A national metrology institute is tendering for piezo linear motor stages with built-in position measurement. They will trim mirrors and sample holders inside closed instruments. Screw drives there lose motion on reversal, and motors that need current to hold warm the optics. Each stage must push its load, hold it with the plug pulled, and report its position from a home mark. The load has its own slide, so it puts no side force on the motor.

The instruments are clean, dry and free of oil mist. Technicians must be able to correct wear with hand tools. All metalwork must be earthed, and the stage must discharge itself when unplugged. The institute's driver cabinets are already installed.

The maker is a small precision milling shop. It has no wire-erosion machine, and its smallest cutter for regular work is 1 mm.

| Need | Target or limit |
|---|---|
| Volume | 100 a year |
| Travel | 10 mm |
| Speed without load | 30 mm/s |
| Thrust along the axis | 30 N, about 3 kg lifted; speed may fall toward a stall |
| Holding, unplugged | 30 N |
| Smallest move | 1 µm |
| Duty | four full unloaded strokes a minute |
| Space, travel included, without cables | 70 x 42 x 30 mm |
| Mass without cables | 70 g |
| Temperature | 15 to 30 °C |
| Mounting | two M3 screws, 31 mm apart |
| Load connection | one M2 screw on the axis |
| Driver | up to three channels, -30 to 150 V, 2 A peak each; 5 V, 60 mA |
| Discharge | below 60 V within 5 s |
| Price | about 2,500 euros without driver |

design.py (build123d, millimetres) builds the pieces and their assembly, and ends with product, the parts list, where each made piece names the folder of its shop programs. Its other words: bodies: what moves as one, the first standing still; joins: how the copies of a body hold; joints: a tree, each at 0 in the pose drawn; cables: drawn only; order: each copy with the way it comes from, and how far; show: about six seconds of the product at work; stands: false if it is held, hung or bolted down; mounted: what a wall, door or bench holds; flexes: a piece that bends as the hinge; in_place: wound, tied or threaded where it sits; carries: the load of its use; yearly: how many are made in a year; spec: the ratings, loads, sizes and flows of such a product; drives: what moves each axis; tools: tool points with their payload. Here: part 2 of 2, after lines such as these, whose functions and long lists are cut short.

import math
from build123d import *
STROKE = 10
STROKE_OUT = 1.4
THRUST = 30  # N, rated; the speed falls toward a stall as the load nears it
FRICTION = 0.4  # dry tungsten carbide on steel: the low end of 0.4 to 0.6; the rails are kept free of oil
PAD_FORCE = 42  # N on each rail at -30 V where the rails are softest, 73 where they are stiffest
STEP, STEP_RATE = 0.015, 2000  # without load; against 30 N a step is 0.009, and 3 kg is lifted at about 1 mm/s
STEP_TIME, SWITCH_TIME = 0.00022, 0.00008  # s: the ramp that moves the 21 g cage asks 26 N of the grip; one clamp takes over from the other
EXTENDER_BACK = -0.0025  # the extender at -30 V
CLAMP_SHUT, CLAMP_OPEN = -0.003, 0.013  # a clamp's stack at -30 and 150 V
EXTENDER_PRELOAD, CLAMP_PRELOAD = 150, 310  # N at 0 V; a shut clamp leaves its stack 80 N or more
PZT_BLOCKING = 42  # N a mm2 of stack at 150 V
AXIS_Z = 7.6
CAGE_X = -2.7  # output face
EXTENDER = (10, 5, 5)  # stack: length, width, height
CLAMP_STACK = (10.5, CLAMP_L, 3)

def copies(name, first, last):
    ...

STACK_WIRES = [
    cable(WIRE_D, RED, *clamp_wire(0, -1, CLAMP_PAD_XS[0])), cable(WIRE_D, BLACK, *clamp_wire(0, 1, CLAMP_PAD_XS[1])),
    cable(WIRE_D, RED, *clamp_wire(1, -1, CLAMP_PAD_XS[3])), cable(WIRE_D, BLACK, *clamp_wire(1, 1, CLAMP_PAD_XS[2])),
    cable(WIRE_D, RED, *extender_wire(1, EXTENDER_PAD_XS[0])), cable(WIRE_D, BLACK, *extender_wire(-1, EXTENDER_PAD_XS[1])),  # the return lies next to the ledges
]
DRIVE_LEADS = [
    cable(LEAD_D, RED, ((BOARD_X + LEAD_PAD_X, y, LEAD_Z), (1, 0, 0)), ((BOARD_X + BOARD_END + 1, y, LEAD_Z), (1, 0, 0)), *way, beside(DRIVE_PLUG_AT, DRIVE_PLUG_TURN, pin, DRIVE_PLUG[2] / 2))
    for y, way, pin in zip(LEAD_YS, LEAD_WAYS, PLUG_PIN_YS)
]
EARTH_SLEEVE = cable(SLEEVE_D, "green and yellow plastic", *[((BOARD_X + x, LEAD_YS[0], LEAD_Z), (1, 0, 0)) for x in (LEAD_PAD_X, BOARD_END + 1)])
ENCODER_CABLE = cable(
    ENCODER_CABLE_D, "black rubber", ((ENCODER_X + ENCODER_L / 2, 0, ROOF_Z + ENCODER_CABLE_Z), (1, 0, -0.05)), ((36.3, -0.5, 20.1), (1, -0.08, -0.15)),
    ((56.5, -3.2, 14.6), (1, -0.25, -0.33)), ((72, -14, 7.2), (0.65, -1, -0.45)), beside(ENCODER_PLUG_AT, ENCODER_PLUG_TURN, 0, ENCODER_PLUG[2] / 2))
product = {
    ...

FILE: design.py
    "drives": [
        # The stroke's force and speed are the two ends of its curve, as for any stepping piezo motor; the driver lowers the step rate for a heavy load.
        # The fixed part is the whole engine, and the moving part both rails, driven by the pads' friction
        {"joint": "stroke", "by": ["Flexure frame-1", "Upper rail-1"], "rated": THRUST, "peak": round(2 * FRICTION * PAD_FORCE), "speed": STEP * STEP_RATE, "brake": True},
        {"joint": "extender", "by": ["Extender stack-1", "Extender tip-1"], "rated": EXTENDER_PRELOAD, "peak": PZT_BLOCKING * EXTENDER[1] * EXTENDER[2], "speed": round(STEP / STEP_TIME)},
        *[{"joint": f"{end} clamp", "by": [f"Clamp stack-{k}", f"Clamp tip-{k}"], "rated": CLAMP_PRELOAD, "peak": PZT_BLOCKING * CLAMP_STACK[1] * CLAMP_STACK[2],
           "speed": round((CLAMP_OPEN - CLAMP_SHUT) / SWITCH_TIME)} for k, end in ((1, "front"), (2, "rear"))],
    ],
    "tools": [{"on": "Front block-1", "at": [CAGE_X, 0, AXIS_Z], "payload_kg": 3}],
    # Supply: the driver, a cabinet of its own with the mains fuse, has rails of 150 and -30 V, 0.7 A (each channel limited to 2 A), and one of 5 V, 60 mA.
    # Extender: channel 1, 0.29 A mean and 1.9 A peak. Front and rear clamp: channels 2 and 3, 0.18 A mean and 1.8 A peak each. All swing from -30 to 150 V.
    # Each channel comes by the drive plug and a red lead of 26 AWG to the terminal board, and by a pair of fine wires to its stack; one more lead is the common return.
    # Every joint that is live lies in epoxy: the potting beneath the board and two caps on top.
    # Earth: a lead of its own, by the board's two screws to the base, and so to frame and housing. It is red like the others, with a green and yellow sleeve at the board.
    # Brake: the clamps, shut at 0 V. The stop button is the driver's: it cuts both rails and shorts the channels. Unplugged, the board's bleeders shut the clamps within a second.
    # Heat: at full speed the stacks lose 9.5 W, which leaves by frame, rails and base; the driver allows that for 3 % of the time.
    # Encoder: 5 V, tracks A and B and index, by the black cable and the Micro-D plug.
    "cables": [*STACK_WIRES, *DRIVE_LEADS, EARTH_SLEEVE, ENCODER_CABLE],
    "order": [
        {"group": "engine", "steps": [
            {"put": ["Flexure frame-1"]},
            {"put": ["Extender stack-1", "Extender tip-1"], "from": [0, 0, 1], "travel": 8},
            {"put": ["Extender plate-1"], "from": [0, 0, 1], "travel": 8},
            {"put": ["Extender screw-1"], "from": [-1, 0, 0], "travel": 12},
            {"put": ["Clamp stack-1", "Clamp tip-1"], "from": [-1, 0, 0], "travel": 6},
            {"put": ["Clamp plate-1"], "from": [-1, 0, 0], "travel": 6},
            {"put": ["Clamp stack-2", "Clamp tip-2"], "from": [1, 0, 0], "travel": 6},
            {"put": ["Clamp plate-2"], "from": [1, 0, 0], "travel": 6},
            {"put": copies("Clamp screw", 1, 2), "from": [0, 1, 0], "travel": 10},
            {"put": copies("Friction pad", 1, 4), "from": [0, 0, 1], "travel": 4},
            {"put": copies("Friction pad", 5, 8), "from": [0, 0, -1], "travel": 4},  # then all eight are ground and lapped
            {"put": [*copies("Wire bead", 1, 4), *copies("Grommet", 1, 2)], "in_place": "poured"},
        ]},
        {"group": "harness", "steps": [
            {"put": ["Terminal board-1"]},  # the leads and the engine's wires are soldered to it on the bench
            {"put": ["Potting-1", "Near cap-1", "Far cap-1"], "in_place": "poured"},
        ]},
        {"group": "bar", "steps": [
            {"put": ["Lower rail-1"]},
            {"put": ["Front block-1", "Rear block-1"], "from": [0, 0, 1], "travel": 8},
            {"put": copies("Rail screw", 1, 4), "from": [0, 0, -1], "travel": 6},
            {"put": ["@engine"], "from": [0, 0, 1], "travel": 12},
            {"put": ["Upper rail-1"], "from": [0, 0, 1], "travel": 6},
            {"put": copies("Rail screw", 5, 8), "from": [0, 0, 1], "travel": 6},  # then both clamps are set
            {"put": ["Scale carrier-1"], "from": [0, 0, 1], "travel": 5},
            {"put": ["Scale-1"], "from": [0, 0, 1], "travel": 5},
            {"put": ["@harness"], "from": [0, 0, -1], "travel": 6},  # it hangs on the engine's wires, and goes in with the bar
        ]},
        {"put": ["Base-1"]},
        {"put": copies("Guide", 1, 4), "from": [-1, 0, 0], "travel": 22},
        {"put": ["@bar"], "from": [1, 0, 0], "travel": 35},
        {"put": copies("Board washer", 1, 2), "from": [0, 0, 1], "travel": 16},
        {"put": copies("Board screw", 1, 2), "from": [0, 0, 1], "travel": 16},
        {"put": copies("Core screw", 1, 2), "from": [1, 0, 0], "travel": 35},  # with both clamps shut, so that the engine takes its place from the guided cage
        {"put": ["Stop screw-1"], "from": [0, 0, -1], "travel": 6},
        {"put": ["Housing-1"], "from": [0, 0, 1], "travel": 18},
        {"put": copies("Washer", 1, 2), "from": [0, 0, 1], "travel": 20},
        {"put": copies("Housing screw", 1, 2), "from": [0, 0, 1], "travel": 22},
        {"put": ["Encoder head-1"], "from": [0, 0, 1], "travel": 6},
        {"put": copies("Encoder screw", 1, 2), "from": [0, 0, 1], "travel": 12},
        {"put": ["Drive plug-1", "Encoder plug-1"], "from": [0, 0, 1], "travel": 10},
    ],
    "show": [
        {"move": {"front clamp": CLAMP_SHUT, "rear clamp": CLAMP_OPEN, "extender": EXTENDER_BACK + STEP}, "seconds": 0.2},
        {"move": {"rear clamp": CLAMP_SHUT, "front clamp": CLAMP_OPEN}, "seconds": 0.2},
        {"move": {"extender": EXTENDER_BACK, "stroke": STEP}, "seconds": 0.2},
        {"move": {"extender": 0, "front clamp": 0, "rear clamp": 0, "stroke": STROKE_OUT}, "seconds": 0.6},
        {"move": {"stroke": STROKE_OUT - STROKE}, "seconds": 2},
        {"move": {"stroke": STROKE_OUT - STROKE / 2}, "seconds": 1},
        {"move": {"stroke": STROKE_OUT}, "seconds": 1.2},
        {"move": {"stroke": 0}, "seconds": 0.8},
    ],
    "carries": [{"on": ["Front block-1"], "newtons": THRUST, "way": [1, 0, 0]}],
    "stands": False,
    "mounted": ["Base-1"],
    "spec": {
        "grams": 62,
        "volts": 150,  # DC from the driver, not mains
        "mates": [["Front block-1", "M2"], ["Base-1", "holes 31"]],
        "loads": [{"on": "Front block-1", "newtons": THRUST, "way": [1, 0, 0], "at": [CAGE_X, 0, AXIS_Z]}],
    },
}
